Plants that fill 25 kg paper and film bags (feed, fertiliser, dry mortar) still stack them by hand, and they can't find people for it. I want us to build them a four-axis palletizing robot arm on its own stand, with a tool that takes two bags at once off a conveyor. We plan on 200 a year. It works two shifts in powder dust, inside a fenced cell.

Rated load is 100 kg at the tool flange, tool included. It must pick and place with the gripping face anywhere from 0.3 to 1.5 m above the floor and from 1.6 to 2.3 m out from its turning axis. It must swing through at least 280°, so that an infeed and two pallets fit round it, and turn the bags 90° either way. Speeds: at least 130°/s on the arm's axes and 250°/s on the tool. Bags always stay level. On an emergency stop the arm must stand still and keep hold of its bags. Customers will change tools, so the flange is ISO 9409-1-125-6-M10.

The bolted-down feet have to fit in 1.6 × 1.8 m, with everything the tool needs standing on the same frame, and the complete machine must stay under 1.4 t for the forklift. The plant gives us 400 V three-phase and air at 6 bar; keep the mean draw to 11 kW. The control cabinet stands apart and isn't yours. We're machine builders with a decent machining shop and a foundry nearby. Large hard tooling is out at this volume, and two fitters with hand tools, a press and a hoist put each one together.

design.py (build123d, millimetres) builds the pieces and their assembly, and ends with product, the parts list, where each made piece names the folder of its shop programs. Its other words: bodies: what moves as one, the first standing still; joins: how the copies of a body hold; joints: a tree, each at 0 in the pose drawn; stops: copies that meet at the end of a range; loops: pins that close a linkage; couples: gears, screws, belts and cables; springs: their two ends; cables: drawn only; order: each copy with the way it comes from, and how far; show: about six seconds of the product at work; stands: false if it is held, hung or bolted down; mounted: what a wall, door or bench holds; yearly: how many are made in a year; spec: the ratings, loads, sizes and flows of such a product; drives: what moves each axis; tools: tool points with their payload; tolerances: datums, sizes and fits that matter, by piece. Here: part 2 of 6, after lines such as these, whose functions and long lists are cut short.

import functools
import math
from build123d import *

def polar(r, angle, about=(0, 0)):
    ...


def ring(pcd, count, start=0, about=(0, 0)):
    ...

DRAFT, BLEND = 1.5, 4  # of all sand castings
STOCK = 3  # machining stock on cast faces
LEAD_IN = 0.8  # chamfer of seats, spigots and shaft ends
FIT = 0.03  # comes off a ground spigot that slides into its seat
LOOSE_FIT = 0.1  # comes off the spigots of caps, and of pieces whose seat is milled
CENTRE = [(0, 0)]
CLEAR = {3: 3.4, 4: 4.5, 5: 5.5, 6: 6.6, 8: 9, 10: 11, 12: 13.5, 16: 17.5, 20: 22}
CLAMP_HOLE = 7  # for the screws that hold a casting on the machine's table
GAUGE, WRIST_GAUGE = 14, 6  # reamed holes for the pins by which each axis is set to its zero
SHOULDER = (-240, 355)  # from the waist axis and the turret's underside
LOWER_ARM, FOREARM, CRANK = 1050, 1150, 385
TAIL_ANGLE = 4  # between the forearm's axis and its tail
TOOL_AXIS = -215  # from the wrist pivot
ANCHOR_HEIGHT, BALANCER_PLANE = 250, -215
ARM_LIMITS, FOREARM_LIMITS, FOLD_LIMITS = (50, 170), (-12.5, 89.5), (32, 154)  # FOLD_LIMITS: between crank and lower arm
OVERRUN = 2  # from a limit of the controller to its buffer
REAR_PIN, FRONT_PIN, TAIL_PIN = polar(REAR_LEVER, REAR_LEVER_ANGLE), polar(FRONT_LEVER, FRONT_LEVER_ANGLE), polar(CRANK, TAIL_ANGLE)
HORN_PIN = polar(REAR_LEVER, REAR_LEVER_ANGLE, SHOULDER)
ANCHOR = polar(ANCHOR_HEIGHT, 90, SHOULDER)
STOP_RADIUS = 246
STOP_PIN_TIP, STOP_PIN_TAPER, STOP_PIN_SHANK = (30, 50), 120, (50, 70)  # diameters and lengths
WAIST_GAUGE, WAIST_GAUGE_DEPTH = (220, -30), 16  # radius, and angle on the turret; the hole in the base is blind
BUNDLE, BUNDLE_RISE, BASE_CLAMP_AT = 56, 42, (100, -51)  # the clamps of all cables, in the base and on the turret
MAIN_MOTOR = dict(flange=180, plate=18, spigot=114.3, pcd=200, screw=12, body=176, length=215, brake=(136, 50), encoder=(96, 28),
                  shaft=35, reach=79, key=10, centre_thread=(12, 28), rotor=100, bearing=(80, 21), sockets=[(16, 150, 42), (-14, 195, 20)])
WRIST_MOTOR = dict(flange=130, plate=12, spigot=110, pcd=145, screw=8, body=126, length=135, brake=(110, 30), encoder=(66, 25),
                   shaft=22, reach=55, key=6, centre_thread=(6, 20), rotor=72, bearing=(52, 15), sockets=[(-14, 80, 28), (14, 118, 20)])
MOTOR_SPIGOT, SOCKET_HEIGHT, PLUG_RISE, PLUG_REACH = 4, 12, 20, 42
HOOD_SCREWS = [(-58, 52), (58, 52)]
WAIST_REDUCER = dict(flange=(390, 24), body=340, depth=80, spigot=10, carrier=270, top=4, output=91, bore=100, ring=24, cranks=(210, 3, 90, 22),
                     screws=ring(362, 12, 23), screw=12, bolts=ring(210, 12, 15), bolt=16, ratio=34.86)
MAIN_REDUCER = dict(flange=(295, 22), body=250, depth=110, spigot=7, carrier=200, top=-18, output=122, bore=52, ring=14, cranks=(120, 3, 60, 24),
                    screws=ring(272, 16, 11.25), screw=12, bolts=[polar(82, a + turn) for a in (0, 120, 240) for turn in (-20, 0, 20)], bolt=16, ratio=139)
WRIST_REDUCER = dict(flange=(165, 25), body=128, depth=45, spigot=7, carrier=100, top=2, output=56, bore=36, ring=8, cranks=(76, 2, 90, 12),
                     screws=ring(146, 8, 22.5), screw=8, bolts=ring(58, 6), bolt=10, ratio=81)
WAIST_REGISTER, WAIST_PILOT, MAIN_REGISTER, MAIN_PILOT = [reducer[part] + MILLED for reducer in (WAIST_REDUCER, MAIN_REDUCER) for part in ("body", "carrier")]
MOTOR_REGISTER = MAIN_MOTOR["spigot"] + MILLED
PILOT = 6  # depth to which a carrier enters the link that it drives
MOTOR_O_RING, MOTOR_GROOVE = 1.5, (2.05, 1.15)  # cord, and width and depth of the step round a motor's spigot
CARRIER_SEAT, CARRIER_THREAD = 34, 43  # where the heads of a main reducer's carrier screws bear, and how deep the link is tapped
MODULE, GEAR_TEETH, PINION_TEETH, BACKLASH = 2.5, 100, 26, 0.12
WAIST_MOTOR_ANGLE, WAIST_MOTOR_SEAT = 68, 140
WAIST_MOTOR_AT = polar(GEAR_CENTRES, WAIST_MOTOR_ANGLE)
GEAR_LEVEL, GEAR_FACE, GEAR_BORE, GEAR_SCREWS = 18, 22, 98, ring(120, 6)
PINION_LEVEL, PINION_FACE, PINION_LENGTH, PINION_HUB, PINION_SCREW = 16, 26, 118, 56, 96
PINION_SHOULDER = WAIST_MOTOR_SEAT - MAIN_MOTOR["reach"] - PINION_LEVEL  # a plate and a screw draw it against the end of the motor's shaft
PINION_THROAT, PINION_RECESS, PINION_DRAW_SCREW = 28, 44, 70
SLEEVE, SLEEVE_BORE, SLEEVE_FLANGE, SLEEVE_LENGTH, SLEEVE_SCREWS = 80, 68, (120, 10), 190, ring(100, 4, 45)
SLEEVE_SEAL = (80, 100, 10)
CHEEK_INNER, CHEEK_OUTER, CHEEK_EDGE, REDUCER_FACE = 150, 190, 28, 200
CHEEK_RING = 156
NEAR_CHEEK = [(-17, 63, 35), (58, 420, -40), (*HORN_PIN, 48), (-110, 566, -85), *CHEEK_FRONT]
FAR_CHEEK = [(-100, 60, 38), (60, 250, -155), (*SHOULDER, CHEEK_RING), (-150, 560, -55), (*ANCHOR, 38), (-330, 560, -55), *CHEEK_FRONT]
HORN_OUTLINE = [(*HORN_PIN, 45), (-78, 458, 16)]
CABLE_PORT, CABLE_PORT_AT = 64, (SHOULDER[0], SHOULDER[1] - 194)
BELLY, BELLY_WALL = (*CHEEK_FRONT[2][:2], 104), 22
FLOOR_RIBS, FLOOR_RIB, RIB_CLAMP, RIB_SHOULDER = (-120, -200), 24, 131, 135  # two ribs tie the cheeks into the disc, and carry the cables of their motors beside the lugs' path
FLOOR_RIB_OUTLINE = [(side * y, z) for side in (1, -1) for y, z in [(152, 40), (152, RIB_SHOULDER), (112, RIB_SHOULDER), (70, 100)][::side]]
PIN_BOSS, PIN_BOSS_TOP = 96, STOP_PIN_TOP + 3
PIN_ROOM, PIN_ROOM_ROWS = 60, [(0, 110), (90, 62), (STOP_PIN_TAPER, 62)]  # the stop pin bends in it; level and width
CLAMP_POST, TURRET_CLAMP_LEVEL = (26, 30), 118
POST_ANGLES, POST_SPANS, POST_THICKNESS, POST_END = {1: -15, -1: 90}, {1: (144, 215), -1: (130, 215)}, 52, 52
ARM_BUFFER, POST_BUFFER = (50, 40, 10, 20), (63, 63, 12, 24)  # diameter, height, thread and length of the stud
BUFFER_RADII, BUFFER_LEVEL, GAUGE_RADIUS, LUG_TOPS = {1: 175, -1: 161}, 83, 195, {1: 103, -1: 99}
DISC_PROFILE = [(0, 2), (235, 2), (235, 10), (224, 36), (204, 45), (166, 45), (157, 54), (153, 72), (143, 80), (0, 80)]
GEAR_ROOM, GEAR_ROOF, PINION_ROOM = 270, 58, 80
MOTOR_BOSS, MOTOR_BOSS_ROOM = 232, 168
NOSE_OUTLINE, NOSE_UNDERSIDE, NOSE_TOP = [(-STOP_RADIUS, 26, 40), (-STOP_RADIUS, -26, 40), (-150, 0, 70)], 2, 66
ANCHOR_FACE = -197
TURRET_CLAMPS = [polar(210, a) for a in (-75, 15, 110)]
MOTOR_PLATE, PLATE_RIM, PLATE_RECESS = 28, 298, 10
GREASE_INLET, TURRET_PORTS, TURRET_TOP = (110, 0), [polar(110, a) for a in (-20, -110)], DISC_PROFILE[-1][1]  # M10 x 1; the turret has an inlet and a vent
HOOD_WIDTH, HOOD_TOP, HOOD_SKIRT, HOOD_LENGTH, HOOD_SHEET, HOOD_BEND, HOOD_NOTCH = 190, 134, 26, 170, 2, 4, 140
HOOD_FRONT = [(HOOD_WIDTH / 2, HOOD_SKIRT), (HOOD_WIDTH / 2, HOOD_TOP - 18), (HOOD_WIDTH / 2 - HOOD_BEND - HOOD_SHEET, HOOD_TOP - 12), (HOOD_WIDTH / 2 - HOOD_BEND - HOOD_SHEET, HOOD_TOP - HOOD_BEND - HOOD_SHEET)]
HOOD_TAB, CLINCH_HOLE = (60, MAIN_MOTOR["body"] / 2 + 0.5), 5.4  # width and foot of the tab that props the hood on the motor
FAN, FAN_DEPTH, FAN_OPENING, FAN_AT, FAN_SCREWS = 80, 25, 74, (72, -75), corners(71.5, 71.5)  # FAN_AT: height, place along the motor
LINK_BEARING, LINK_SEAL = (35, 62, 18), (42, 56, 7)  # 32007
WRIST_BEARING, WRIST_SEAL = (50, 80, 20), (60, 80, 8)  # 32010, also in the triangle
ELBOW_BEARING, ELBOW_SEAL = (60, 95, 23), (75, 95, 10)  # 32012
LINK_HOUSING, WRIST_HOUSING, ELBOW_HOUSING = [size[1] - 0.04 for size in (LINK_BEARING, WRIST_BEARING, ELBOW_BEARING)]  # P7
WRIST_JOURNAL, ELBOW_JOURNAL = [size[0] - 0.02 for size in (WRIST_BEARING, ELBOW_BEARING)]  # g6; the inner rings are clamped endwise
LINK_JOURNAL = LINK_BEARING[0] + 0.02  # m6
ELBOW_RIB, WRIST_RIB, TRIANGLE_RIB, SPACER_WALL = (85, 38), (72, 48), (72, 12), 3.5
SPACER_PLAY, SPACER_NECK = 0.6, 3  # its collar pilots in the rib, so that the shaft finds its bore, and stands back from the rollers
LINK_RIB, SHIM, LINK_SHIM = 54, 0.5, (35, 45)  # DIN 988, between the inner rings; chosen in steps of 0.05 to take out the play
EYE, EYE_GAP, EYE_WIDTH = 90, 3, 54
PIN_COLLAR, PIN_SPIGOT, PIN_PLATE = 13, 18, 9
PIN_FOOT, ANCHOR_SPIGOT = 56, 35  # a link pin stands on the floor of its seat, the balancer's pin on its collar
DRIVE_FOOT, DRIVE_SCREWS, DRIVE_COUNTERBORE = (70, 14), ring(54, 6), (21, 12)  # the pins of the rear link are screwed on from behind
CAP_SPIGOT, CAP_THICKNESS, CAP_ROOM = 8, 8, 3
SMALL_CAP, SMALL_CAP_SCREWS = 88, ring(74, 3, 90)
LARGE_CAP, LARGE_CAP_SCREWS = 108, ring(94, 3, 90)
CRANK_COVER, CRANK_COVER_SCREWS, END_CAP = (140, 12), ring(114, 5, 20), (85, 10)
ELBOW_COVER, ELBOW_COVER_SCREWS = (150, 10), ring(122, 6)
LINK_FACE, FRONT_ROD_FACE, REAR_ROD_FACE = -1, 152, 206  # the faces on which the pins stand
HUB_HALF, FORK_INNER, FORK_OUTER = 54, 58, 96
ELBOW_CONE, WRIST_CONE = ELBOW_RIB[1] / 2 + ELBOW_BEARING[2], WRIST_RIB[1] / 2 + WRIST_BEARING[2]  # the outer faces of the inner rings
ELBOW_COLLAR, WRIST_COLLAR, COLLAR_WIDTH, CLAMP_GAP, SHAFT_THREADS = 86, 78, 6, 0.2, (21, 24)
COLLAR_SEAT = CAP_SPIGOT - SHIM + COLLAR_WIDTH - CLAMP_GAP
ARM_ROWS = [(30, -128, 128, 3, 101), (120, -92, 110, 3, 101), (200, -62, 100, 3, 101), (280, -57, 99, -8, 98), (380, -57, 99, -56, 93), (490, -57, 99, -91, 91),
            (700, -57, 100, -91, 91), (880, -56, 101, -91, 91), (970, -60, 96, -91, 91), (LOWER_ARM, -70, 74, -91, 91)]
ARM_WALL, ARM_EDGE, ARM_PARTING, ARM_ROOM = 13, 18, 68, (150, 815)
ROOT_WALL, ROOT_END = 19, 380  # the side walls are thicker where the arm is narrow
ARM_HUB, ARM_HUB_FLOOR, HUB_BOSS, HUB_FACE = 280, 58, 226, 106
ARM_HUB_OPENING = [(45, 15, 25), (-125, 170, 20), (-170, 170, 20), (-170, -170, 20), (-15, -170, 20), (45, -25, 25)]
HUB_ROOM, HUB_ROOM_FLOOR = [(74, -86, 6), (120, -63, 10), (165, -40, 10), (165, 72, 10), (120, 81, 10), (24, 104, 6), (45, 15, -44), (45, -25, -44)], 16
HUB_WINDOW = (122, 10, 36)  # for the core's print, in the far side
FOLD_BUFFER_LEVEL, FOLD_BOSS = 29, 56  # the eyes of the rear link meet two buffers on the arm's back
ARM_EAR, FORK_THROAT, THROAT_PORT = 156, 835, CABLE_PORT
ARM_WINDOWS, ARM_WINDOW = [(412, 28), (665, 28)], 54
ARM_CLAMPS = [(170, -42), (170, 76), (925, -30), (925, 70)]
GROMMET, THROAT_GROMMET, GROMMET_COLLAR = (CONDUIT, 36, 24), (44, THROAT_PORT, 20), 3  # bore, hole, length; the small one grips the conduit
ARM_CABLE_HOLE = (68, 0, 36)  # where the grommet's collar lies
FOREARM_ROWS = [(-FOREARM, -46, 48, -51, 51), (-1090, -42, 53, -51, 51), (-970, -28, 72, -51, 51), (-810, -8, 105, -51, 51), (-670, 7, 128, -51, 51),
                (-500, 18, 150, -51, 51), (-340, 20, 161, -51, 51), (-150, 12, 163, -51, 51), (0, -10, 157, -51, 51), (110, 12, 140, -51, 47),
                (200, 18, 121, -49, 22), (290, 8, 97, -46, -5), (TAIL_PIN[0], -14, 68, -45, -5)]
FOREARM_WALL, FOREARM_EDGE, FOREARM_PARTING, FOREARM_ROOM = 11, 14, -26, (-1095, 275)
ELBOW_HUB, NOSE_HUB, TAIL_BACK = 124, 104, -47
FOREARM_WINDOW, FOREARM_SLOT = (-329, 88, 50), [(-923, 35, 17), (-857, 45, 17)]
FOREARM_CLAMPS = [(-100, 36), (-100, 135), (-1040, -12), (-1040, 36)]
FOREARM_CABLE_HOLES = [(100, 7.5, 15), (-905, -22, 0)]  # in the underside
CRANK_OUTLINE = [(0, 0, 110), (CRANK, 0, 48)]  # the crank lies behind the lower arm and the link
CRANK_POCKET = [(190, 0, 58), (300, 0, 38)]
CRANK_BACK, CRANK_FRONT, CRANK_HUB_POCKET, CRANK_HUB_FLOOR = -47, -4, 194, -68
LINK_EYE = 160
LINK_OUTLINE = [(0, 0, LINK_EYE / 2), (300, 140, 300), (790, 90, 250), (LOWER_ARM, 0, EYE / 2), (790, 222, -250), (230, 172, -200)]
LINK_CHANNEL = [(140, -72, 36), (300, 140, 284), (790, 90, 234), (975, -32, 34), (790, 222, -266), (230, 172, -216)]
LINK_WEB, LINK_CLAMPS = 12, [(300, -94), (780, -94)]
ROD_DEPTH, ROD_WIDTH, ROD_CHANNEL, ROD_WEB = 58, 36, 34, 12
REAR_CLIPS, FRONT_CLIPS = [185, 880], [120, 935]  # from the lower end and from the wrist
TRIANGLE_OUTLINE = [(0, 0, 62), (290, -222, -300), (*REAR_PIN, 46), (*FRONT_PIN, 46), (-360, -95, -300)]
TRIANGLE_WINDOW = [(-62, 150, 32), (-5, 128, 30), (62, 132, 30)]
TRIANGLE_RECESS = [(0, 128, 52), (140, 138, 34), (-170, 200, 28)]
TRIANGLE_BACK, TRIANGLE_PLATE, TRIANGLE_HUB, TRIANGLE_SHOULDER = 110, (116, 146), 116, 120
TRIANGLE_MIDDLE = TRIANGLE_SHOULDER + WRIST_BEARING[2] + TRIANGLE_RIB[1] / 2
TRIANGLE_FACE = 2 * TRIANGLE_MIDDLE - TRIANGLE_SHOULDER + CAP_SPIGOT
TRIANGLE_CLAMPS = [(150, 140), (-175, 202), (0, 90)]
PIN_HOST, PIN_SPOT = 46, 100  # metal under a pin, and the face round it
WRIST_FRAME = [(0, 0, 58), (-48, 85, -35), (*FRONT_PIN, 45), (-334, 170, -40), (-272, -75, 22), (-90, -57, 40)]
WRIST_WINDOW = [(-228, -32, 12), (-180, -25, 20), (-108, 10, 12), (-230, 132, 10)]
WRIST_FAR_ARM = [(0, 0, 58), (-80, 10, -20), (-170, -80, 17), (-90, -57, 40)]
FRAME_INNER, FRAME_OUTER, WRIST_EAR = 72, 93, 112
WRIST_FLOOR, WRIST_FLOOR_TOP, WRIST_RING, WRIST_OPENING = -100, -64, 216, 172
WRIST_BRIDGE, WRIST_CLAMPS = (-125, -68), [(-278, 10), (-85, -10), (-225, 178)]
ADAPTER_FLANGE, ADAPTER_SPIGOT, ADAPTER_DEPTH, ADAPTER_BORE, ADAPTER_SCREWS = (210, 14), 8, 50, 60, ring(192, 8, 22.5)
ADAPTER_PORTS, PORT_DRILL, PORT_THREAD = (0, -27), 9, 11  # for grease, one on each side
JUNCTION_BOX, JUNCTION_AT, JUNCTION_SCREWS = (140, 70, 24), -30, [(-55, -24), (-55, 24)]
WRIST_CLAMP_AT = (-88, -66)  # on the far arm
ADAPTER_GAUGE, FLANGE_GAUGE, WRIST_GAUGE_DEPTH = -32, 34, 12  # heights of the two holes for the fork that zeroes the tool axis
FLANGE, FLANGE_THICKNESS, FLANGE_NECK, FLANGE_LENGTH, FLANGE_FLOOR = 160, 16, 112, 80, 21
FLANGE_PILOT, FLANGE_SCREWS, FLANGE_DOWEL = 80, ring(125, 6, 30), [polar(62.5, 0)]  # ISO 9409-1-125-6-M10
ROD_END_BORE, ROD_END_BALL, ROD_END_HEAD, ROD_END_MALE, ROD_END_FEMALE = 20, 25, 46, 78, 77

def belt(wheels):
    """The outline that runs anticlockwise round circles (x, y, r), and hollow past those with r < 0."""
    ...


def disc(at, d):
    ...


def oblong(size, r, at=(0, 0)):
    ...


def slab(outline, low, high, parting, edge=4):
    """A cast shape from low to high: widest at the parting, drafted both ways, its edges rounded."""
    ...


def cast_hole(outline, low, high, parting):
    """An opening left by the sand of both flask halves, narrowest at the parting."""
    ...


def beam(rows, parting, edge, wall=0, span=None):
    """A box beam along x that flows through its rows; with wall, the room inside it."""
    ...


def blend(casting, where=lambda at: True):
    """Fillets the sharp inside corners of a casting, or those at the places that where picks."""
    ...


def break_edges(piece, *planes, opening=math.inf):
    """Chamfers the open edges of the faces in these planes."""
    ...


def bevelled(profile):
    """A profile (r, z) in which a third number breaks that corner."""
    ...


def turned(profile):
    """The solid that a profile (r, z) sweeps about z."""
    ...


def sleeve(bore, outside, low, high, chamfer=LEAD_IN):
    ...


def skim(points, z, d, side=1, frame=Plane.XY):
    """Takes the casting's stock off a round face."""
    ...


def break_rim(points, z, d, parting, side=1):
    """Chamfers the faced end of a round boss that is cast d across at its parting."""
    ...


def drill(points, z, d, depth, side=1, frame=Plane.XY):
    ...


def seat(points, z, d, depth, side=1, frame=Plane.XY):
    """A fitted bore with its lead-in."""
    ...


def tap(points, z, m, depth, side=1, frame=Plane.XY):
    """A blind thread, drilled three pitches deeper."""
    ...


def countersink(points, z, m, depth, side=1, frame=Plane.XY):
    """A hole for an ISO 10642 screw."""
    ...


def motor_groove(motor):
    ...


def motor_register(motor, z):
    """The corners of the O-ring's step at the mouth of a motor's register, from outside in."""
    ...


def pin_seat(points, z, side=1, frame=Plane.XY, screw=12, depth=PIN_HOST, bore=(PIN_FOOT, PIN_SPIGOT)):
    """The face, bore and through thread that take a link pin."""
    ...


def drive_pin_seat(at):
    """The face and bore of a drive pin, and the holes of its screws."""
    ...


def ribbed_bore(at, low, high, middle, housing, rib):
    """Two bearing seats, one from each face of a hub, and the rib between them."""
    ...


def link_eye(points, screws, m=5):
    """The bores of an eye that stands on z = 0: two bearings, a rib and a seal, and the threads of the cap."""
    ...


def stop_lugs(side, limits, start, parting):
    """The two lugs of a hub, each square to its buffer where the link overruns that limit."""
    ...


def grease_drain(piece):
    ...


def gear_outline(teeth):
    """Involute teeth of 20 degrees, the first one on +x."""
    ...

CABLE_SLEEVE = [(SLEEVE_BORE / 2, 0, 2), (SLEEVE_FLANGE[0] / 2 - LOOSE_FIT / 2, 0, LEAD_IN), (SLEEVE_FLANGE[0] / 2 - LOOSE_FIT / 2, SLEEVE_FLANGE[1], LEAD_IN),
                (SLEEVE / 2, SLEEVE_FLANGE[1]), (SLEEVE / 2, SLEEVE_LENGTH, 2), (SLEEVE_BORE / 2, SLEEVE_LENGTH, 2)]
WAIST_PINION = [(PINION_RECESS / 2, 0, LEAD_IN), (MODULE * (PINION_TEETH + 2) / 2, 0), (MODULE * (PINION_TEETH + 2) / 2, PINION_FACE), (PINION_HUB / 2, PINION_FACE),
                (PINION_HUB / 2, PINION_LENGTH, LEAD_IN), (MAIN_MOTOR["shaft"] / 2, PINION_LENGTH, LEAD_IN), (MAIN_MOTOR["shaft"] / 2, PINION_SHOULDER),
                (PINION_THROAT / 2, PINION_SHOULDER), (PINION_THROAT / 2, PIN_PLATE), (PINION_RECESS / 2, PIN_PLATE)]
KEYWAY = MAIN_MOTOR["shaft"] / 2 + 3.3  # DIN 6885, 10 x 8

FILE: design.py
MOTOR_PLATE_PROFILE = [(MAIN_MOTOR["spigot"] / 2, PLATE_RECESS), (MAIN_REDUCER["body"] / 2, PLATE_RECESS), (MAIN_REDUCER["body"] / 2, 0, LEAD_IN), (PLATE_RIM / 2, 0, LEAD_IN),
                       (PLATE_RIM / 2, MOTOR_PLATE, LEAD_IN), *motor_register(MAIN_MOTOR, MOTOR_PLATE)]


def make_cable_sleeve():
    with BuildPart() as tube:
        add(turned(CABLE_SLEEVE))
        countersink(SLEEVE_SCREWS, SLEEVE_FLANGE[1], 6, SLEEVE_FLANGE[1])
    return tube.part


def make_waist_gear():
    with BuildPart() as gear:
        extrude(gear_outline(GEAR_TEETH), amount=GEAR_FACE, dir=(0, 0, 1))
        seat(CENTRE, 0, GEAR_BORE, GEAR_FACE, side=-1)
        seat(CENTRE, GEAR_FACE, GEAR_BORE, GEAR_FACE)
        drill(GEAR_SCREWS, GEAR_FACE, CLEAR[8], GEAR_FACE)
    return gear.part


def make_waist_pinion():
    with BuildPart() as pinion:
        extrude(gear_outline(PINION_TEETH), amount=PINION_FACE, dir=(0, 0, 1))
        add(turned([(0, PINION_FACE), *WAIST_PINION[3:5], (0, PINION_LENGTH)]))
        seat(CENTRE, 0, PINION_RECESS, PIN_PLATE, side=-1)
        seat(CENTRE, PINION_LENGTH, MAIN_MOTOR["shaft"], PINION_LENGTH - PINION_SHOULDER)
        drill(CENTRE, PINION_LENGTH, PINION_THROAT, PINION_LENGTH)
        Box(KEYWAY, MAIN_MOTOR["key"], PINION_LENGTH, align=(Align.MIN, Align.CENTER, Align.MIN), mode=Mode.SUBTRACT)
        drill([(0, PINION_SCREW)], PINION_HUB / 2, 8, PINION_HUB / 2, frame=Plane.YZ)
    return pinion.part


# ================================================================ turret
def motor_screws(motor, about=(0, 0)):
    return ring(motor["pcd"], 4, 45, about)


def post_frame(side):
    """x runs outward along the stop post of the near (1) or far (-1) cheek."""
    return Plane.XZ.location * Pos(*SHOULDER) * Rot(0, 0, POST_ANGLES[side])


def buffer_seat(side, face):
    return post_frame(side) * Pos(BUFFER_RADII[side], -face * POST_THICKNESS / 2, side * BUFFER_LEVEL) * Rot(90 * face, 0, 0)


@functools.cache
def turret_room():
    """The grease room of the waist gears."""
    with BuildPart() as room:
        add(turned([(0, -40), (GEAR_ROOM / 2 + 32, -40), (GEAR_ROOM / 2 + 32, 8), (GEAR_ROOM / 2, 8), (GEAR_ROOM / 2, GEAR_ROOF, 8), (SLEEVE / 2 + 4, GEAR_ROOF), (SLEEVE / 2 + 4, 110), (0, 110)]))
        add(Pos(*WAIST_MOTOR_AT) * turned([(0, 9), (PINION_ROOM / 2, 9, 4), (PINION_ROOM / 2, 40), (MOTOR_BOSS_ROOM / 2, 40, 8), (MOTOR_BOSS_ROOM / 2, WAIST_MOTOR_SEAT - 26, 8),
                                           (MAIN_MOTOR["spigot"] / 2 - STOCK, WAIST_MOTOR_SEAT - 26), (MAIN_MOTOR["spigot"] / 2 - STOCK, WAIST_MOTOR_SEAT + 40), (0, WAIST_MOTOR_SEAT + 40)]))
    return room.part


@functools.cache
def turret_casting():
    with BuildPart() as turret:
        add(turned(DISC_PROFILE))
        add(slab(disc((0, 0), WAIST_REDUCER["flange"][0] + 6), -STOCK, 4, 4, 0))
        add(slab(belt(NOSE_OUTLINE), NOSE_UNDERSIDE, NOSE_TOP, NOSE_UNDERSIDE, 10))
        add(slab(disc(WAIST_MOTOR_AT, MOTOR_BOSS), 4, WAIST_MOTOR_SEAT - 4, 20, 8))
        add([slab(disc(at, 30), WAIST_MOTOR_SEAT - 12, WAIST_MOTOR_SEAT + STOCK, WAIST_MOTOR_SEAT - 12, 0) for at in motor_screws(MAIN_MOTOR, WAIST_MOTOR_AT)])
        add(slab(disc(WAIST_MOTOR_AT, 176), WAIST_MOTOR_SEAT - 12, WAIST_MOTOR_SEAT + STOCK, WAIST_MOTOR_SEAT - 12, 0))
        with BuildSketch(Plane.XZ), Locations(BELLY[:2]):
            Circle(BELLY[2])
            Circle(BELLY[2] - BELLY_WALL, mode=Mode.SUBTRACT)
            Rectangle(2 * BELLY[2], 2 * BELLY[2], align=Align.MAX, mode=Mode.INTERSECT)
            with Locations((0, -BELLY[2])):
                Rectangle(80, BELLY_WALL, align=Align.MIN)
        extrude(amount=CHEEK_INNER + 4, both=True)
        with BuildSketch(*(Plane.YZ.offset(x) for x in FLOOR_RIBS)):
            Polygon(*FLOOR_RIB_OUTLINE, align=None)
        extrude(amount=FLOOR_RIB / 2, both=True)
        add(slab(disc((-STOP_RADIUS, 0), PIN_BOSS), NOSE_TOP - 4, PIN_BOSS_TOP, NOSE_TOP - 4, 6))
        add(slab(oblong(CLAMP_POST, 6, (BUNDLE_RISE + CLAMP_POST[0] / 2, 0)), TURRET_TOP - 2, TURRET_CLAMP_LEVEL + 16, TURRET_CLAMP_LEVEL + 16, 0))
        for side, outline in ((1, NEAR_CHEEK), (-1, FAR_CHEEK)):
            inner = side * CHEEK_INNER
            add(Plane.XZ * slab(belt(outline), *sorted((inner, side * CHEEK_OUTER)), inner, CHEEK_EDGE))
            add(Plane.XZ * slab(disc(SHOULDER, 2 * CHEEK_RING - 6), *sorted((inner, side * (REDUCER_FACE + STOCK))), inner, 2))
            post = oblong((POST_SPANS[side][1] - POST_SPANS[side][0], POST_THICKNESS), 6, (sum(POST_SPANS[side]) / 2, 0))
            extrude(post_frame(side) * Pos(0, 0, side * POST_END) * post, amount=side * (CHEEK_INNER + 2 - POST_END), dir=Plane.XZ.z_dir)
        add(Plane.XZ * slab(belt(HORN_OUTLINE), CHEEK_INNER, REAR_ROD_FACE - 4, CHEEK_INNER, 8))
        add(Plane.XZ * slab(disc(HORN_PIN, 70), CHEEK_OUTER, REAR_ROD_FACE + STOCK, CHEEK_OUTER, 0))
        add(Plane.XZ * slab(disc(ANCHOR, 66), ANCHOR_FACE - STOCK, -CHEEK_INNER, -CHEEK_INNER, 2))
        add(turret_room(), mode=Mode.SUBTRACT)
        loft([Pos(-STOP_RADIUS, 0, z) * oblong((PIN_ROOM, width), PIN_ROOM / 2 - 2) for z, width in PIN_ROOM_ROWS], ruled=True, mode=Mode.SUBTRACT)
        drill([(-STOP_RADIUS, 0)], PIN_BOSS_TOP, STOP_PIN_SHANK[0] - 3 * STOCK, PIN_BOSS_TOP - STOP_PIN_TAPER)
        for side in (1, -1):
            for at, d in ((SHOULDER, MAIN_REDUCER["body"] - 4 * STOCK), (CABLE_PORT_AT, CABLE_PORT - 4 * STOCK)):
                extrude(Plane.XZ.offset(side * CHEEK_INNER) * disc(at, d), amount=side * 60, taper=-2 * DRAFT, mode=Mode.SUBTRACT)
        blend(turret, lambda at: at.Z > CABLE_PORT_AT[1])
    return turret.part


def make_turret():
    with BuildPart() as turret:
        add(turret_casting())
        skim(CENTRE, 0, WAIST_REDUCER["flange"][0] + 12, side=-1)
        seat(CENTRE, 0, WAIST_REGISTER, WAIST_REDUCER["spigot"] + 1, side=-1)
        tap(WAIST_REDUCER["screws"], 0, 12, 24, side=-1)
        seat(CENTRE, GEAR_ROOF, SLEEVE_SEAL[1], SLEEVE_SEAL[2] + 1, side=-1)
        drill([(-STOP_RADIUS, 0)], PIN_BOSS_TOP, STOP_PIN_SHANK[0], PIN_BOSS_TOP - STOP_PIN_TAPER)
        drill([polar(*WAIST_GAUGE)], 50, GAUGE, 55)
        drill([polar(GAUGE_RADIUS, POST_ANGLES[-1], SHOULDER)], -CHEEK_OUTER, GAUGE, CHEEK_OUTER - POST_END, -1, Plane.XZ)
        drill([(0, TURRET_CLAMP_LEVEL)], BUNDLE_RISE - 1, 8, CLAMP_POST[0] + 2, -1, Plane.YZ)
        skim([WAIST_MOTOR_AT], WAIST_MOTOR_SEAT, MOTOR_BOSS + 4)
        drill([WAIST_MOTOR_AT], WAIST_MOTOR_SEAT, MOTOR_REGISTER, 28)
        drill([WAIST_MOTOR_AT], WAIST_MOTOR_SEAT, motor_groove(MAIN_MOTOR), MOTOR_GROOVE[1])
        drill(TURRET_PORTS, TURRET_TOP, 10, TURRET_TOP - GEAR_ROOF)
        tap(motor_screws(MAIN_MOTOR, WAIST_MOTOR_AT), WAIST_MOTOR_SEAT, 12, 20)
        drill(TURRET_CLAMPS, 50, CLAMP_HOLE, 55)
        for side in (1, -1):
            skim([SHOULDER], side * REDUCER_FACE, 2 * CHEEK_RING, side, Plane.XZ)
            seat([SHOULDER], side * REDUCER_FACE, MAIN_REGISTER, REDUCER_FACE - CHEEK_INNER, side, Plane.XZ)
            tap([(SHOULDER[0] + x, SHOULDER[1] + y) for x, y in MAIN_REDUCER["screws"]], side * REDUCER_FACE, 12, 26, side, Plane.XZ)
            drill(CENTRE, 0, POST_BUFFER[2], POST_THICKNESS, frame=Plane(buffer_seat(side, 1)))
            drill([CABLE_PORT_AT], side * CHEEK_OUTER, CABLE_PORT, CHEEK_OUTER - CHEEK_INNER, side, Plane.XZ)
            tap([(x, side * RIB_CLAMP) for x in FLOOR_RIBS], RIB_SHOULDER, 8, 14)
        pin_seat([HORN_PIN], REAR_ROD_FACE, frame=Plane.XZ, depth=REAR_ROD_FACE - CHEEK_INNER)
        pin_seat([ANCHOR], ANCHOR_FACE, -1, Plane.XZ, screw=10, depth=-ANCHOR_FACE - CHEEK_INNER, bore=(ANCHOR_SPIGOT, PIN_SPIGOT + 1))
    return turret.part


def make_motor_plate():
    with BuildPart() as cover:
        add(turned(MOTOR_PLATE_PROFILE))
        drill(MAIN_REDUCER["screws"], MOTOR_PLATE, CLEAR[12], MOTOR_PLATE)
        drill(motor_screws(MAIN_MOTOR), MOTOR_PLATE, 12, MOTOR_PLATE - PLATE_RECESS)
        drill([GREASE_INLET], MOTOR_PLATE, 10, MOTOR_PLATE - PLATE_RECESS)
    return cover.part


HOOD_FAN_PLANE = Plane((-HOOD_WIDTH / 2, *FAN_AT), x_dir=(0, 0, 1), z_dir=(-1, 0, 0))


def make_fan_hood():
    """Its front flange lies on the motor's rear shield at z = 0."""
    bend, flat = HOOD_BEND + HOOD_SHEET, HOOD_WIDTH - 2 * (HOOD_BEND + HOOD_SHEET)
    with BuildPart() as hood:
        with BuildSketch(Plane.XY.offset(-HOOD_LENGTH)):
            with Locations((0, HOOD_TOP / 2)):
                RectangleRounded(HOOD_WIDTH, HOOD_TOP, bend)
                RectangleRounded(HOOD_WIDTH - 2 * HOOD_SHEET, HOOD_TOP - 2 * HOOD_SHEET, HOOD_BEND, mode=Mode.SUBTRACT)
            Rectangle(HOOD_WIDTH, 2 * HOOD_SKIRT, mode=Mode.SUBTRACT)
        extrude(amount=HOOD_LENGTH - HOOD_BEND)
        with BuildSketch(Plane.YZ):
            with Locations((HOOD_TOP - bend, -HOOD_BEND)):
                Circle(bend)
                Circle(HOOD_BEND, mode=Mode.SUBTRACT)
                Rectangle(bend, bend, align=Align.MIN, mode=Mode.INTERSECT)
        extrude(amount=flat / 2, both=True)
        with BuildSketch(Plane.YZ):
            with Locations((HOOD_TOP - bend, -HOOD_LENGTH)):
                Circle(bend)
                Circle(HOOD_BEND, mode=Mode.SUBTRACT)
                Rectangle(bend, bend, align=(Align.MIN, Align.MAX), mode=Mode.INTERSECT)
            with Locations((HOOD_TAB[1], -HOOD_LENGTH - bend)):
                Rectangle(HOOD_TOP - bend - HOOD_TAB[1], HOOD_SHEET, align=Align.MIN)
        extrude(amount=HOOD_TAB[0] / 2, both=True)
        with BuildSketch():
            Polygon(*[(side * x, y) for side in (1, -1) for x, y in HOOD_FRONT[::side]], align=None)
            Circle(HOOD_NOTCH / 2, mode=Mode.SUBTRACT)
        extrude(amount=HOOD_SHEET, dir=(0, 0, 1))
        drill(HOOD_SCREWS, HOOD_SHEET, CLEAR[5], HOOD_SHEET)
        drill(CENTRE, 0, FAN_OPENING, HOOD_SHEET, frame=HOOD_FAN_PLANE)
        drill(FAN_SCREWS, 0, CLINCH_HOLE, HOOD_SHEET, frame=HOOD_FAN_PLANE)
    return hood.part


# ================================================================ lower arm and crank
def cable_hole(x, y, z):
    drill([(x, z)], 2 - y, GROMMET[1], GROMMET[2] + 6, frame=Plane.XZ)


def carrier_seat(side):
    """The face, pilot and threads on which a main reducer's carrier is screwed."""
    skim(CENTRE, side * HUB_FACE, HUB_BOSS + 6, side)
    seat(CENTRE, side * HUB_FACE, MAIN_PILOT, PILOT, side)
    tap(MAIN_REDUCER["bolts"], side * HUB_FACE, 16, CARRIER_THREAD, side)


def fold_buffers():
    """Where the two buffers stand on the arm's back: x, and y of their seats."""
    (x0, y0), (x1, y1) = polar(CRANK, OVERRUN - FOLD_LIMITS[0]), polar(CRANK, -OVERRUN - FOLD_LIMITS[1], (LOWER_ARM, 0))
    return [(round(x), round(y + eye / 2 + ARM_BUFFER[1])) for x, y, eye in ((x0, y0, LINK_EYE), (x1, y1, EYE + 2))]


@functools.cache
def lower_arm_outside():
    with BuildPart() as arm:
        add(beam(ARM_ROWS, ARM_PARTING, ARM_EDGE))
        add(slab(disc((0, 0), ARM_HUB), 2, 102, ARM_PARTING, 12))
        add(slab(disc((0, 0), HUB_BOSS), 90, HUB_FACE + STOCK, 90, 2))
        add(slab(disc((LOWER_ARM, 0), ARM_EAR + 4), -FORK_OUTER - STOCK, FORK_OUTER + STOCK, ARM_PARTING, 2))
        stop_lugs(1, ARM_LIMITS, ARM_HUB_FLOOR - 2, ARM_PARTING)
        for x, y in fold_buffers():
            add(slab(oblong((FOLD_BOSS, -y - 47), 5, (x, (y - 49) / 2)), FOLD_BUFFER_LEVEL - FOLD_BOSS / 2, ARM_PARTING + 6, ARM_PARTING, 0))
        add(slab(belt(ARM_HUB_OPENING), -2, ARM_HUB_FLOOR, -2, 3), mode=Mode.SUBTRACT)
    return arm.part


def arm_window_prints():
    return [*(slab(disc(at, ARM_WINDOW + 2), -125, 125, ARM_PARTING, 0) for at in ARM_WINDOWS), slab(disc(HUB_WINDOW[:2], HUB_WINDOW[2]), -30, 30, 30, 0)]


@functools.cache
def lower_arm_room():
    """The inside of the beam, its windows and the gap of the fork."""
    with BuildPart() as room:
        rows = [(x, y0, y1, z0 + more, z1 - more) for x, y0, y1, z0, z1 in ARM_ROWS for more in [(ROOT_WALL - ARM_WALL) * (x < ROOT_END)]]
        add(beam(rows, ARM_PARTING, ARM_EDGE, ARM_WALL, ARM_ROOM))
        add(slab(belt(HUB_ROOM), HUB_ROOM_FLOOR, ARM_HUB_FLOOR, ARM_HUB_FLOOR, 4))
        add(arm_window_prints())
        with BuildSketch(Plane.XZ):
            with Locations((FORK_THROAT, 0)):
                RectangleRounded(LOWER_ARM + 110 - FORK_THROAT, 2 * FORK_INNER, 20, align=(Align.MIN, Align.CENTER))
        extrude(amount=125, both=True)
        with Locations(Plane.YZ.offset(FORK_THROAT)), Locations((10, 0)):
            Cylinder(THROAT_PORT / 2, 60)
        add(slab(disc((LOWER_ARM, 0), ELBOW_SEAL[0] - 2 * STOCK), -125, 125, ARM_PARTING, 0))
    return room.part


def make_lower_arm():
    elbow = [(LOWER_ARM, 0)]
    with BuildPart() as arm:
        add(lower_arm_outside())
        add(lower_arm_room(), mode=Mode.SUBTRACT)
        carrier_seat(1)
        grease_drain("Lower arm")
        for side in (1, -1):
            skim(elbow, side * FORK_OUTER, ARM_EAR + 10, side)
            break_rim(elbow, side * FORK_OUTER, ARM_EAR + 4, ARM_PARTING, side)
            seat(elbow, side * FORK_OUTER, ELBOW_SEAL[0], FORK_OUTER, side)
            tap([(LOWER_ARM + x, y) for x, y in ELBOW_COVER_SCREWS], side * FORK_OUTER, 6, 15, side)
        drill(ARM_CLAMPS, HUB_FACE, CLAMP_HOLE, 2 * HUB_FACE)
        drill([(GAUGE_RADIUS, 0)], 0, GAUGE, ROOT_WALL + 8, side=-1)
        drill([ARM_CABLE_HOLE[1:]], ARM_CABLE_HOLE[0] - 2, GROMMET[1], GROMMET[2] + 2, -1, Plane.YZ)
        for x, y in fold_buffers():
            drill([(x, FOLD_BUFFER_LEVEL)], 2 - y, ARM_BUFFER[2], 45, frame=Plane.XZ)
    return arm.part


CRANK_PARTING = (CRANK_BACK + CRANK_FRONT) / 2
CRANK_LIMITS = [limit + TAIL_ANGLE for limit in FOREARM_LIMITS]

@functools.cache
def crank_casting():
    with BuildPart() as crank:
        add(slab(belt(CRANK_OUTLINE), CRANK_BACK, CRANK_FRONT, CRANK_PARTING, 6))
        add(slab(disc((0, 0), HUB_BOSS), -HUB_FACE - STOCK, CRANK_FRONT + 1, CRANK_PARTING, 2))
        add(slab(disc((CRANK, 0), DRIVE_FOOT[0] + 12), CRANK_PARTING, LINK_FACE + STOCK, CRANK_PARTING, 0))
        add(slab(belt(CRANK_POCKET), CRANK_PARTING + 7, CRANK_FRONT + 1, CRANK_FRONT + 1, 6), mode=Mode.SUBTRACT)
        add(slab(belt(CRANK_POCKET), CRANK_BACK - 1, CRANK_PARTING - 7, CRANK_BACK - 1, 6), mode=Mode.SUBTRACT)
        blend(crank, lambda at: math.hypot(at.X, at.Y) > CRANK - EYE)
        stop_lugs(-1, CRANK_LIMITS, CRANK_PARTING, CRANK_PARTING)
        add(slab(disc((0, 0), CRANK_HUB_POCKET), CRANK_HUB_FLOOR, CRANK_FRONT + 2, CRANK_FRONT + 2, 8), mode=Mode.SUBTRACT)
    return crank.part


def make_crank():
    with BuildPart() as crank:
        add(crank_casting())
        carrier_seat(-1)
        grease_drain("Crank")
        drive_pin_seat((CRANK, 0))
        drill([(GAUGE_RADIUS, 0)], CRANK_FRONT, GAUGE, CRANK_FRONT - CRANK_BACK)
    return crank.part


# ================================================================ forearm
@functools.cache
def forearm_outside():
    with BuildPart() as arm:
        add(beam(FOREARM_ROWS, FOREARM_PARTING, FOREARM_EDGE))
        for at, d in (((0, 0), ELBOW_HUB), ((-FOREARM, 0), NOSE_HUB)):
            add(slab(disc(at, d), -HUB_HALF - STOCK, HUB_HALF + STOCK, FOREARM_PARTING, 2))
        add(slab(disc(TAIL_PIN, EYE), TAIL_BACK, LINK_FACE + STOCK, FOREARM_PARTING, 2))
    return arm.part


def forearm_prints():
    outlines = (disc(FOREARM_WINDOW[:2], FOREARM_WINDOW[2] + 3), belt(FOREARM_SLOT), disc((0, 0), ELBOW_RIB[0] - 4 * STOCK), disc((-FOREARM, 0), WRIST_RIB[0] - 2 * STOCK))
    return [slab(outline, -85, 85, FOREARM_PARTING, 0) for outline in outlines]


@functools.cache
def forearm_room():
    """The inside of the beam, its windows and the cored holes of its hubs."""
    with BuildPart() as room:
        add(beam(FOREARM_ROWS, FOREARM_PARTING, FOREARM_EDGE, FOREARM_WALL, FOREARM_ROOM))
        Cylinder(ELBOW_HUB / 2 - 1, 4 * HUB_HALF, mode=Mode.SUBTRACT)
        add(forearm_prints())
    return room.part


def make_forearm():
    with BuildPart() as arm:
        add(forearm_outside())
        add(forearm_room(), mode=Mode.SUBTRACT)
        for at, hub, housing, rib in (((0, 0), ELBOW_HUB, ELBOW_HOUSING, ELBOW_RIB), ((-FOREARM, 0), NOSE_HUB, WRIST_HOUSING, WRIST_RIB)):
            for side in (1, -1):
                skim([at], side * HUB_HALF, hub + 6, side)
                break_rim([at], side * HUB_HALF, hub, FOREARM_PARTING, side)
            ribbed_bore(at, -HUB_HALF, HUB_HALF, 0, housing, rib)
        drive_pin_seat(TAIL_PIN)
        break_rim([TAIL_PIN], LINK_FACE, EYE, FOREARM_PARTING)
        drill(FOREARM_CLAMPS, HUB_HALF, CLAMP_HOLE, 2 * HUB_HALF)
        for place in FOREARM_CABLE_HOLES:
            cable_hole(*place)
    return arm.part


# ================================================================ link, rods and triangle
EYE_MIDDLE = EYE_WIDTH / 2


def eye_casting(at, d):
    add(slab(disc(at, d), -STOCK, EYE_WIDTH + STOCK, EYE_MIDDLE, 2))
    add(cast_hole(disc(at, LINK_RIB - 3 * STOCK), -STOCK, EYE_WIDTH + STOCK, EYE_MIDDLE), mode=Mode.SUBTRACT)


def channels(outline, width, web):
    """Sinks an outline into both sides of a bar, down to its web."""
    add(slab(outline, EYE_MIDDLE + web / 2, EYE_MIDDLE + width / 2, EYE_MIDDLE + width / 2, 5), mode=Mode.SUBTRACT)
    add(slab(outline, EYE_MIDDLE - width / 2, EYE_MIDDLE - web / 2, EYE_MIDDLE - width / 2, 5), mode=Mode.SUBTRACT)


def face_eyes():
    split(bisect_by=Plane.XY, keep=Keep.TOP)
    split(bisect_by=Plane.XY.offset(EYE_WIDTH), keep=Keep.BOTTOM)


@functools.cache
def rear_link_casting():
    with BuildPart() as link:
        add(slab(belt(LINK_OUTLINE), 3, EYE_WIDTH - 3, EYE_MIDDLE, 5))
        channels(belt(LINK_CHANNEL), EYE_WIDTH - 6, LINK_WEB)
        eye_casting((0, 0), LINK_EYE - 12)
        eye_casting((LOWER_ARM, 0), EYE + 2)
        blend(link)
    return link.part


def make_rear_link():
    with BuildPart() as link:
        add(rear_link_casting())
        face_eyes()
        for z, side in ((0, -1), (EYE_WIDTH, 1)):
            break_rim(CENTRE, z, LINK_EYE - 12, EYE_MIDDLE, side)
            break_rim([(LOWER_ARM, 0)], z, EYE + 2, EYE_MIDDLE, side)
        link_eye(CENTRE, CRANK_COVER_SCREWS, 8)
        link_eye([(LOWER_ARM, 0)], SMALL_CAP_SCREWS)
        drill(LINK_CLAMPS, EYE_WIDTH, CLAMP_HOLE, EYE_WIDTH)
    return link.part


@functools.cache
def rod_casting(length, *clips):
    """An I-section between two eyes, solid where the hose clips stand."""
    ends = [EYE / 2 + 10, *(x + side * 14 for x in clips for side in (-1, 1)), length - EYE / 2 - 10]
    with BuildPart() as rod:
        add(slab(belt([(30, 0, ROD_DEPTH / 2), (length - 30, 0, ROD_DEPTH / 2)]), EYE_MIDDLE - ROD_WIDTH / 2, EYE_MIDDLE + ROD_WIDTH / 2, EYE_MIDDLE, 5))
        for start, end in zip(ends[::2], ends[1::2]):
            channels(oblong((end - start, ROD_CHANNEL), 10, ((start + end) / 2, 0)), ROD_WIDTH, ROD_WEB)
        for x in (0, length):
            eye_casting((x, 0), EYE + 2)
        blend(rod)
    return rod.part


def levelling_rod(length, clips):
    with BuildPart() as rod:
        add(rod_casting(length, *clips))
        face_eyes()
        for z, side in ((0, -1), (EYE_WIDTH, 1)):
            break_rim([(0, 0), (length, 0)], z, EYE + 2, EYE_MIDDLE, side)
        link_eye([(0, 0), (length, 0)], SMALL_CAP_SCREWS)
        drill([(x, 0) for x in clips], EYE_WIDTH, 8, EYE_WIDTH)
    return rod.part


def make_rear_rod():
    return levelling_rod(LOWER_ARM, REAR_CLIPS)


def make_front_rod():
    with BuildPart() as rod:
        add(levelling_rod(FOREARM, FRONT_CLIPS))
        tap([(FRONT_CLIPS[0], EYE_MIDDLE)], -ROD_DEPTH / 2, 8, 14, -1, Plane.XZ)
    return rod.part


TRIANGLE_PARTING = sum(TRIANGLE_PLATE) / 2


def triangle_pocket():
    """Cores out the long boss of the rear rod."""
    return slab(disc(REAR_PIN, 50), TRIANGLE_BACK - 20, REAR_ROD_FACE - PIN_HOST, TRIANGLE_BACK - 20, 8)


@functools.cache
def triangle_casting():
    with BuildPart() as triangle:
        add(slab(belt(TRIANGLE_OUTLINE), *TRIANGLE_PLATE, TRIANGLE_PARTING, 9))
        add(slab(belt(TRIANGLE_RECESS), TRIANGLE_PLATE[1] - 9, TRIANGLE_PLATE[1], TRIANGLE_PLATE[1], 6), mode=Mode.SUBTRACT)
        add(cast_hole(belt(TRIANGLE_WINDOW), *TRIANGLE_PLATE, TRIANGLE_PARTING), mode=Mode.SUBTRACT)
        add(slab(disc((0, 0), TRIANGLE_HUB), TRIANGLE_BACK - STOCK, TRIANGLE_FACE + STOCK, TRIANGLE_PARTING, 2))
        add(slab(disc(FRONT_PIN, EYE - 8), FRONT_ROD_FACE - PIN_HOST, FRONT_ROD_FACE + STOCK, TRIANGLE_PARTING, 2))
        add(slab(disc(REAR_PIN, EYE - 8), TRIANGLE_PARTING, REAR_ROD_FACE + STOCK, TRIANGLE_PARTING, 2))
        add(cast_hole(disc((0, 0), TRIANGLE_RIB[0] - 3 * STOCK), TRIANGLE_BACK - STOCK, TRIANGLE_FACE + STOCK, TRIANGLE_PARTING), mode=Mode.SUBTRACT)
        add(triangle_pocket(), mode=Mode.SUBTRACT)
        blend(triangle)
    return triangle.part


def make_triangle():
    with BuildPart() as triangle:
        add(triangle_casting())
        for z, side in ((TRIANGLE_FACE, 1), (TRIANGLE_BACK, -1)):
            skim(CENTRE, z, TRIANGLE_HUB + 6, side)
            break_rim(CENTRE, z, TRIANGLE_HUB, TRIANGLE_PARTING, side)
        ribbed_bore((0, 0), TRIANGLE_BACK, TRIANGLE_FACE, TRIANGLE_MIDDLE, WRIST_HOUSING, TRIANGLE_RIB)
        tap(LARGE_CAP_SCREWS, TRIANGLE_FACE, 5, 12)
        for at, z in ((FRONT_PIN, FRONT_ROD_FACE), (REAR_PIN, REAR_ROD_FACE)):
            pin_seat([at], z)
            break_rim([at], z, EYE - 8, TRIANGLE_PARTING)
        drill(TRIANGLE_CLAMPS, TRIANGLE_FACE, CLAMP_HOLE, TRIANGLE_FACE)
    return triangle.part


# ================================================================ wrist
WRIST_UNDERSIDE = Plane((TOOL_AXIS, WRIST_FLOOR, 0), x_dir=(1, 0, 0), z_dir=(0, 1, 0))
JUNCTION_THREADS = [(JUNCTION_AT - TOOL_AXIS + x, y) for x, y in JUNCTION_SCREWS]


@functools.cache
def wrist_casting():
    height = WRIST_FLOOR_TOP - WRIST_FLOOR
    with BuildPart() as wrist:
        add(slab(belt(WRIST_FRAME), FRAME_INNER, FRAME_OUTER, FRAME_INNER, 7))
        extrude(Plane.XY.offset(FRAME_INNER) * belt(WRIST_WINDOW), amount=FRAME_OUTER - FRAME_INNER, taper=-4 * DRAFT, mode=Mode.SUBTRACT)
        add(slab(belt(WRIST_FAR_ARM), -FRAME_OUTER, -FRAME_INNER + 6, -FRAME_INNER + 6, 7))
        for side in (1, -1):
            add(slab(disc((0, 0), WRIST_EAR), *sorted((side * FORK_INNER, side * (FORK_OUTER + STOCK))), side * FORK_INNER, 2))
            extrude(Plane.XY.offset(side * FORK_INNER) * disc((0, 0), WRIST_SEAL[0] - 4 * STOCK), amount=side * 50, taper=-2 * DRAFT, mode=Mode.SUBTRACT)
        add(slab(disc(FRONT_PIN, EYE - 6), FRAME_INNER, FRONT_ROD_FACE + STOCK, FRAME_INNER, 2))
        add(slab(disc(FRONT_PIN, 52), FRAME_INNER, FRONT_ROD_FACE - PIN_HOST + 1, FRAME_INNER, 8), mode=Mode.SUBTRACT)
        add(WRIST_UNDERSIDE * slab(disc((0, 0), WRIST_RING), -STOCK, height, -STOCK, 6))
        add(WRIST_UNDERSIDE * slab(oblong((WRIST_BRIDGE[1] - WRIST_BRIDGE[0], 2 * FRAME_INNER + 12), 8, (sum(WRIST_BRIDGE) / 2 - TOOL_AXIS, 0)), -STOCK, 24, -STOCK, 4))
        drill(CENTRE, -STOCK, WRIST_OPENING - 2 * STOCK, height + STOCK, -1, WRIST_UNDERSIDE)
    return wrist.part


def make_wrist():
    with BuildPart() as wrist:
        add(wrist_casting())
        split(bisect_by=WRIST_UNDERSIDE, keep=Keep.TOP)
        break_edges(wrist, WRIST_UNDERSIDE)
        seat(CENTRE, 0, WRIST_OPENING, WRIST_FLOOR_TOP - WRIST_FLOOR + 1, -1, WRIST_UNDERSIDE)
        tap(ADAPTER_SCREWS, 0, 8, 18, -1, WRIST_UNDERSIDE)
        tap(JUNCTION_THREADS, 0, 5, 13, -1, WRIST_UNDERSIDE)
        for side in (1, -1):
            skim(CENTRE, side * FORK_OUTER, WRIST_EAR + 6, side)
            break_rim(CENTRE, side * FORK_OUTER, WRIST_EAR, side * FORK_INNER, side)
            seat(CENTRE, side * FORK_OUTER, WRIST_HOUSING, COLLAR_SEAT, side)
            seat(CENTRE, side * (FORK_OUTER - COLLAR_SEAT), WRIST_SEAL[0], FORK_OUTER - COLLAR_SEAT, side)
            tap(LARGE_CAP_SCREWS, side * FORK_OUTER, 5, 12, side)
        pin_seat([FRONT_PIN], FRONT_ROD_FACE)
        break_rim([FRONT_PIN], FRONT_ROD_FACE, EYE - 6, FRAME_INNER)
        drill(WRIST_CLAMPS, FRAME_OUTER, CLAMP_HOLE, FRAME_OUTER - FRAME_INNER)
        tap([WRIST_CLAMP_AT], -FRAME_OUTER, 8, 14, side=-1)
    return wrist.part


WRIST_ADAPTER = [(ADAPTER_BORE / 2, -ADAPTER_DEPTH + 10), (WRIST_REDUCER["body"] / 2, -ADAPTER_DEPTH + 10), (WRIST_REDUCER["body"] / 2, -ADAPTER_DEPTH, LEAD_IN),
                 (WRIST_REDUCER["flange"][0] / 2, -ADAPTER_DEPTH, LEAD_IN), (WRIST_REDUCER["flange"][0] / 2, -ADAPTER_FLANGE[1]), (ADAPTER_FLANGE[0] / 2, -ADAPTER_FLANGE[1], 2),
                 (ADAPTER_FLANGE[0] / 2, 0, LEAD_IN), (WRIST_OPENING / 2 - LOOSE_FIT / 2, 0), (WRIST_OPENING / 2 - LOOSE_FIT / 2, ADAPTER_SPIGOT, LEAD_IN),
                 *motor_register(WRIST_MOTOR, ADAPTER_SPIGOT), (WRIST_MOTOR["spigot"] / 2, ADAPTER_SPIGOT - MOTOR_SPIGOT - 1), (ADAPTER_BORE / 2, ADAPTER_SPIGOT - MOTOR_SPIGOT - 1)]
TOOL_FLANGE = [(FLANGE_PILOT / 2, 0, LEAD_IN), (FLANGE / 2, 0, 1), (FLANGE / 2, FLANGE_THICKNESS, 1), (FLANGE_NECK / 2, FLANGE_THICKNESS), (FLANGE_NECK / 2, FLANGE_LENGTH, 1),
               (WRIST_REDUCER["carrier"] / 2, FLANGE_LENGTH, LEAD_IN), (WRIST_REDUCER["carrier"] / 2, FLANGE_LENGTH - PILOT), (15, FLANGE_LENGTH - PILOT),
               (15, FLANGE_LENGTH - PILOT - FLANGE_FLOOR), (FLANGE_PILOT / 2, FLANGE_LENGTH - PILOT - FLANGE_FLOOR)]


def make_wrist_adapter():
    with BuildPart() as adapter:
        add(turned(WRIST_ADAPTER))
        drill(ADAPTER_SCREWS, 0, CLEAR[8], ADAPTER_FLANGE[1])
        tap(motor_screws(WRIST_MOTOR), ADAPTER_SPIGOT, 8, 16)
        tap(WRIST_REDUCER["screws"], -ADAPTER_DEPTH, 8, 18, side=-1)
        for side in (1, -1):
            drill([ADAPTER_PORTS], side * WRIST_REDUCER["flange"][0] / 2, 10, PORT_THREAD, side, Plane.XZ)
            drill([ADAPTER_PORTS], side * WRIST_REDUCER["flange"][0] / 2, PORT_DRILL, WRIST_REDUCER["flange"][0] / 2, side, Plane.XZ)
        drill([(0, ADAPTER_GAUGE)], WRIST_REDUCER["flange"][0] / 2, WRIST_GAUGE, WRIST_GAUGE_DEPTH, frame=Plane.YZ)
    return adapter.part


def make_tool_flange():
    with BuildPart() as flange:
        add(turned(TOOL_FLANGE))
        drill(WRIST_REDUCER["bolts"], FLANGE_LENGTH - PILOT, CLEAR[10], FLANGE_FLOOR)
        drill(FLANGE_SCREWS + FLANGE_DOWEL, 0, 10, FLANGE_THICKNESS, side=-1)
        drill([(0, FLANGE_GAUGE)], FLANGE_NECK / 2, WRIST_GAUGE, WRIST_GAUGE_DEPTH, frame=Plane.XZ)
        grease_drain("Tool flange")
    return flange.part


# ================================================================ pins, shafts, spacers and caps
def cap_profile(d, housing):
    """A cap on z = 0, whose spigot reaches down to a bearing's outer ring or a shaft's collar."""
    spigot, room = housing / 2 - LOOSE_FIT / 2, round(housing / 2 - 4)
    return [(0, CAP_ROOM), (room, CAP_ROOM), (room, SHIM - CAP_SPIGOT), (spigot, SHIM - CAP_SPIGOT, LEAD_IN), (spigot, 0), (d / 2, 0), (d / 2, CAP_THICKNESS, 1), (0, CAP_THICKNESS)]


def spacer_profile(bearing, rib):
    bore, neck, collar, end = bearing[0] / 2 + LOOSE_FIT, bearing[0] / 2 + SPACER_WALL, (rib[0] - SPACER_PLAY) / 2, rib[1] / 2
    half = [(bore, end, 0.4), (neck, end, 0.4), (neck, end - SPACER_NECK), (collar, end - SPACER_NECK, LEAD_IN)]
    return [(r, -z, *edge) for r, z, *edge in half] + half[::-1]


ROD_END_SHOULDER = -BALANCER_PLANE - ROD_END_BALL / 2
PIN_END = PIN_COLLAR + 2 * LINK_BEARING[2]
PIN_STEM = [(LINK_SEAL[0] / 2, 0), (LINK_SEAL[0] / 2, PIN_COLLAR, LEAD_IN), (LINK_JOURNAL / 2, PIN_COLLAR), (LINK_JOURNAL / 2, PIN_END, LEAD_IN)]
LINK_PIN = [(CLEAR[12] / 2, -PIN_SPIGOT), (PIN_FOOT / 2 - FIT / 2, -PIN_SPIGOT, LEAD_IN), (PIN_FOOT / 2 - FIT / 2, 0, 0.5), *PIN_STEM, (CLEAR[12] / 2, PIN_END)]
DRIVE_PIN = [(0, -DRIVE_FOOT[1]), (DRIVE_FOOT[0] / 2 - FIT / 2, -DRIVE_FOOT[1], LEAD_IN), (DRIVE_FOOT[0] / 2 - FIT / 2, 0, 0.5), *PIN_STEM, (0, PIN_END)]
BALANCER_PIN = [(CLEAR[10] / 2, -PIN_SPIGOT), (ANCHOR_SPIGOT / 2 - FIT / 2, -PIN_SPIGOT, LEAD_IN), (ANCHOR_SPIGOT / 2 - FIT / 2, 0), (LINK_SEAL[0] / 2, 0),
                (LINK_SEAL[0] / 2, 3), (13, 3), (13, ROD_END_SHOULDER + ANCHOR_FACE), (ROD_END_BORE / 2 - 0.01, ROD_END_SHOULDER + ANCHOR_FACE),
                (ROD_END_BORE / 2 - 0.01, ROD_END_SHOULDER + ANCHOR_FACE + ROD_END_BALL - 0.5, LEAD_IN), (CLEAR[10] / 2, ROD_END_SHOULDER + ANCHOR_FACE + ROD_END_BALL - 0.5)]
ELBOW_LAND, WRIST_LAND = ELBOW_SEAL[0] - FIT, WRIST_SEAL[0] - FIT  # in an ear and under a seal
ELBOW_SHAFT_ENDS, WRIST_SHAFT_END = (-ROD_END_SHOULDER - ROD_END_BALL + 0.5, TRIANGLE_FACE - CAP_SPIGOT - 1), FORK_OUTER - CAP_SPIGOT - 1
ELBOW_SHAFT = [(0, ELBOW_SHAFT_ENDS[0]), (ROD_END_BORE / 2 - 0.01, ELBOW_SHAFT_ENDS[0], LEAD_IN), (ROD_END_BORE / 2 - 0.01, -ROD_END_SHOULDER), (13, -ROD_END_SHOULDER), (13, 4 - ROD_END_SHOULDER),
               (20, 11 - ROD_END_SHOULDER), (35, -FORK_OUTER - COLLAR_WIDTH), (ELBOW_COLLAR / 2, -FORK_OUTER - COLLAR_WIDTH, 0.5), (ELBOW_COLLAR / 2, -FORK_OUTER, 0.5), (ELBOW_LAND / 2, -FORK_OUTER),
               (ELBOW_LAND / 2, -ELBOW_CONE, 1.5), (ELBOW_JOURNAL / 2, -ELBOW_CONE), (ELBOW_JOURNAL / 2, FORK_OUTER - 2, LEAD_IN), (WRIST_JOURNAL / 2, FORK_OUTER - 2),
               (WRIST_JOURNAL / 2, ELBOW_SHAFT_ENDS[1], LEAD_IN), (0, ELBOW_SHAFT_ENDS[1])]
WRIST_SHAFT = [(0, COLLAR_SEAT - FORK_OUTER - COLLAR_WIDTH), (WRIST_COLLAR / 2, COLLAR_SEAT - FORK_OUTER - COLLAR_WIDTH, 0.3), (WRIST_COLLAR / 2, COLLAR_SEAT - FORK_OUTER, LEAD_IN),
               (WRIST_LAND / 2, COLLAR_SEAT - FORK_OUTER), (WRIST_LAND / 2, -WRIST_CONE, LEAD_IN), (WRIST_JOURNAL / 2, -WRIST_CONE), (WRIST_JOURNAL / 2, WRIST_SHAFT_END, LEAD_IN), (0, WRIST_SHAFT_END)]
ELBOW_SLEEVE = [(ELBOW_BEARING[0] / 2, ELBOW_CONE, LEAD_IN), (ELBOW_LAND / 2, ELBOW_CONE, 1.5), (ELBOW_LAND / 2, FORK_OUTER + ELBOW_COVER[1], LEAD_IN), (WRIST_LAND / 2, FORK_OUTER + ELBOW_COVER[1]),
                (WRIST_LAND / 2, TRIANGLE_SHOULDER, LEAD_IN), (WRIST_BEARING[0] / 2 + 0.25, TRIANGLE_SHOULDER, 0.5), (WRIST_BEARING[0] / 2 + 0.25, FORK_OUTER, LEAD_IN), (ELBOW_BEARING[0] / 2, FORK_OUTER)]
WRIST_SLEEVE = sleeve(WRIST_BEARING[0], WRIST_LAND, WRIST_CONE, FORK_OUTER - CAP_SPIGOT)
ELBOW_SPACER, WRIST_SPACER, TRIANGLE_SPACER = spacer_profile(ELBOW_BEARING, ELBOW_RIB), spacer_profile(WRIST_BEARING, WRIST_RIB), spacer_profile(WRIST_BEARING, TRIANGLE_RIB)
PIN_PLATE_PROFILE, SHAFT_PLATE_PROFILE = [[(CLEAR[12] / 2, 0), (d / 2, 0), (d / 2, PIN_PLATE, 1), (1.12 * 12, PIN_PLATE), (CLEAR[12] / 2, PIN_PLATE - 1.12 * 12 + CLEAR[12] / 2)] for d in (LINK_SEAL[0], WRIST_SEAL[0])]
SMALL_CAP_PROFILE, LARGE_CAP_PROFILE = cap_profile(SMALL_CAP, LINK_HOUSING), cap_profile(LARGE_CAP, WRIST_HOUSING)
CRANK_COVER_PROFILE = [*cap_profile(CRANK_COVER[0], LINK_HOUSING)[2:6], (CRANK_COVER[0] / 2, CRANK_COVER[1], 2), (END_CAP[0] / 2, CRANK_COVER[1], LEAD_IN), (END_CAP[0] / 2, 4), (LINK_BEARING[1] / 2 - 4, 4)]
ELBOW_COVER_PROFILE = [(ELBOW_COLLAR / 2 + 0.25, 0, 0.5), (ELBOW_COVER[0] / 2, 0, 0.5), (ELBOW_COVER[0] / 2, ELBOW_COVER[1], 1), (ELBOW_SEAL[0] / 2 + 0.5, ELBOW_COVER[1], 0.5),
                       (ELBOW_SEAL[0] / 2 + 0.5, COLLAR_WIDTH - CLAMP_GAP), (ELBOW_COLLAR / 2 + 0.25, COLLAR_WIDTH - CLAMP_GAP)]


def plain_turned(profile):
    with BuildPart() as piece:
        with BuildSketch(Plane.XZ):
            Polygon(*bevelled(profile), align=None)
        revolve(axis=Axis.Z)
    return piece.part


def screwed_cap(profile, screws, m):
    top = max(point[1] for point in profile)
    with BuildPart() as cap:
        add(turned(profile))
        countersink(screws, top, m, top)
    return cap.part


def make_link_pin():
    return plain_turned(LINK_PIN)


def make_drive_pin():
    with BuildPart() as pin:
        add(turned(DRIVE_PIN))
        drill(DRIVE_SCREWS, 0, 10, DRIVE_FOOT[1])
        tap(CENTRE, PIN_END, 12, SHAFT_THREADS[1])
    return pin.part


def make_balancer_pin():
    return plain_turned(BALANCER_PIN)


def make_pin_plate():
    return plain_turned(PIN_PLATE_PROFILE)
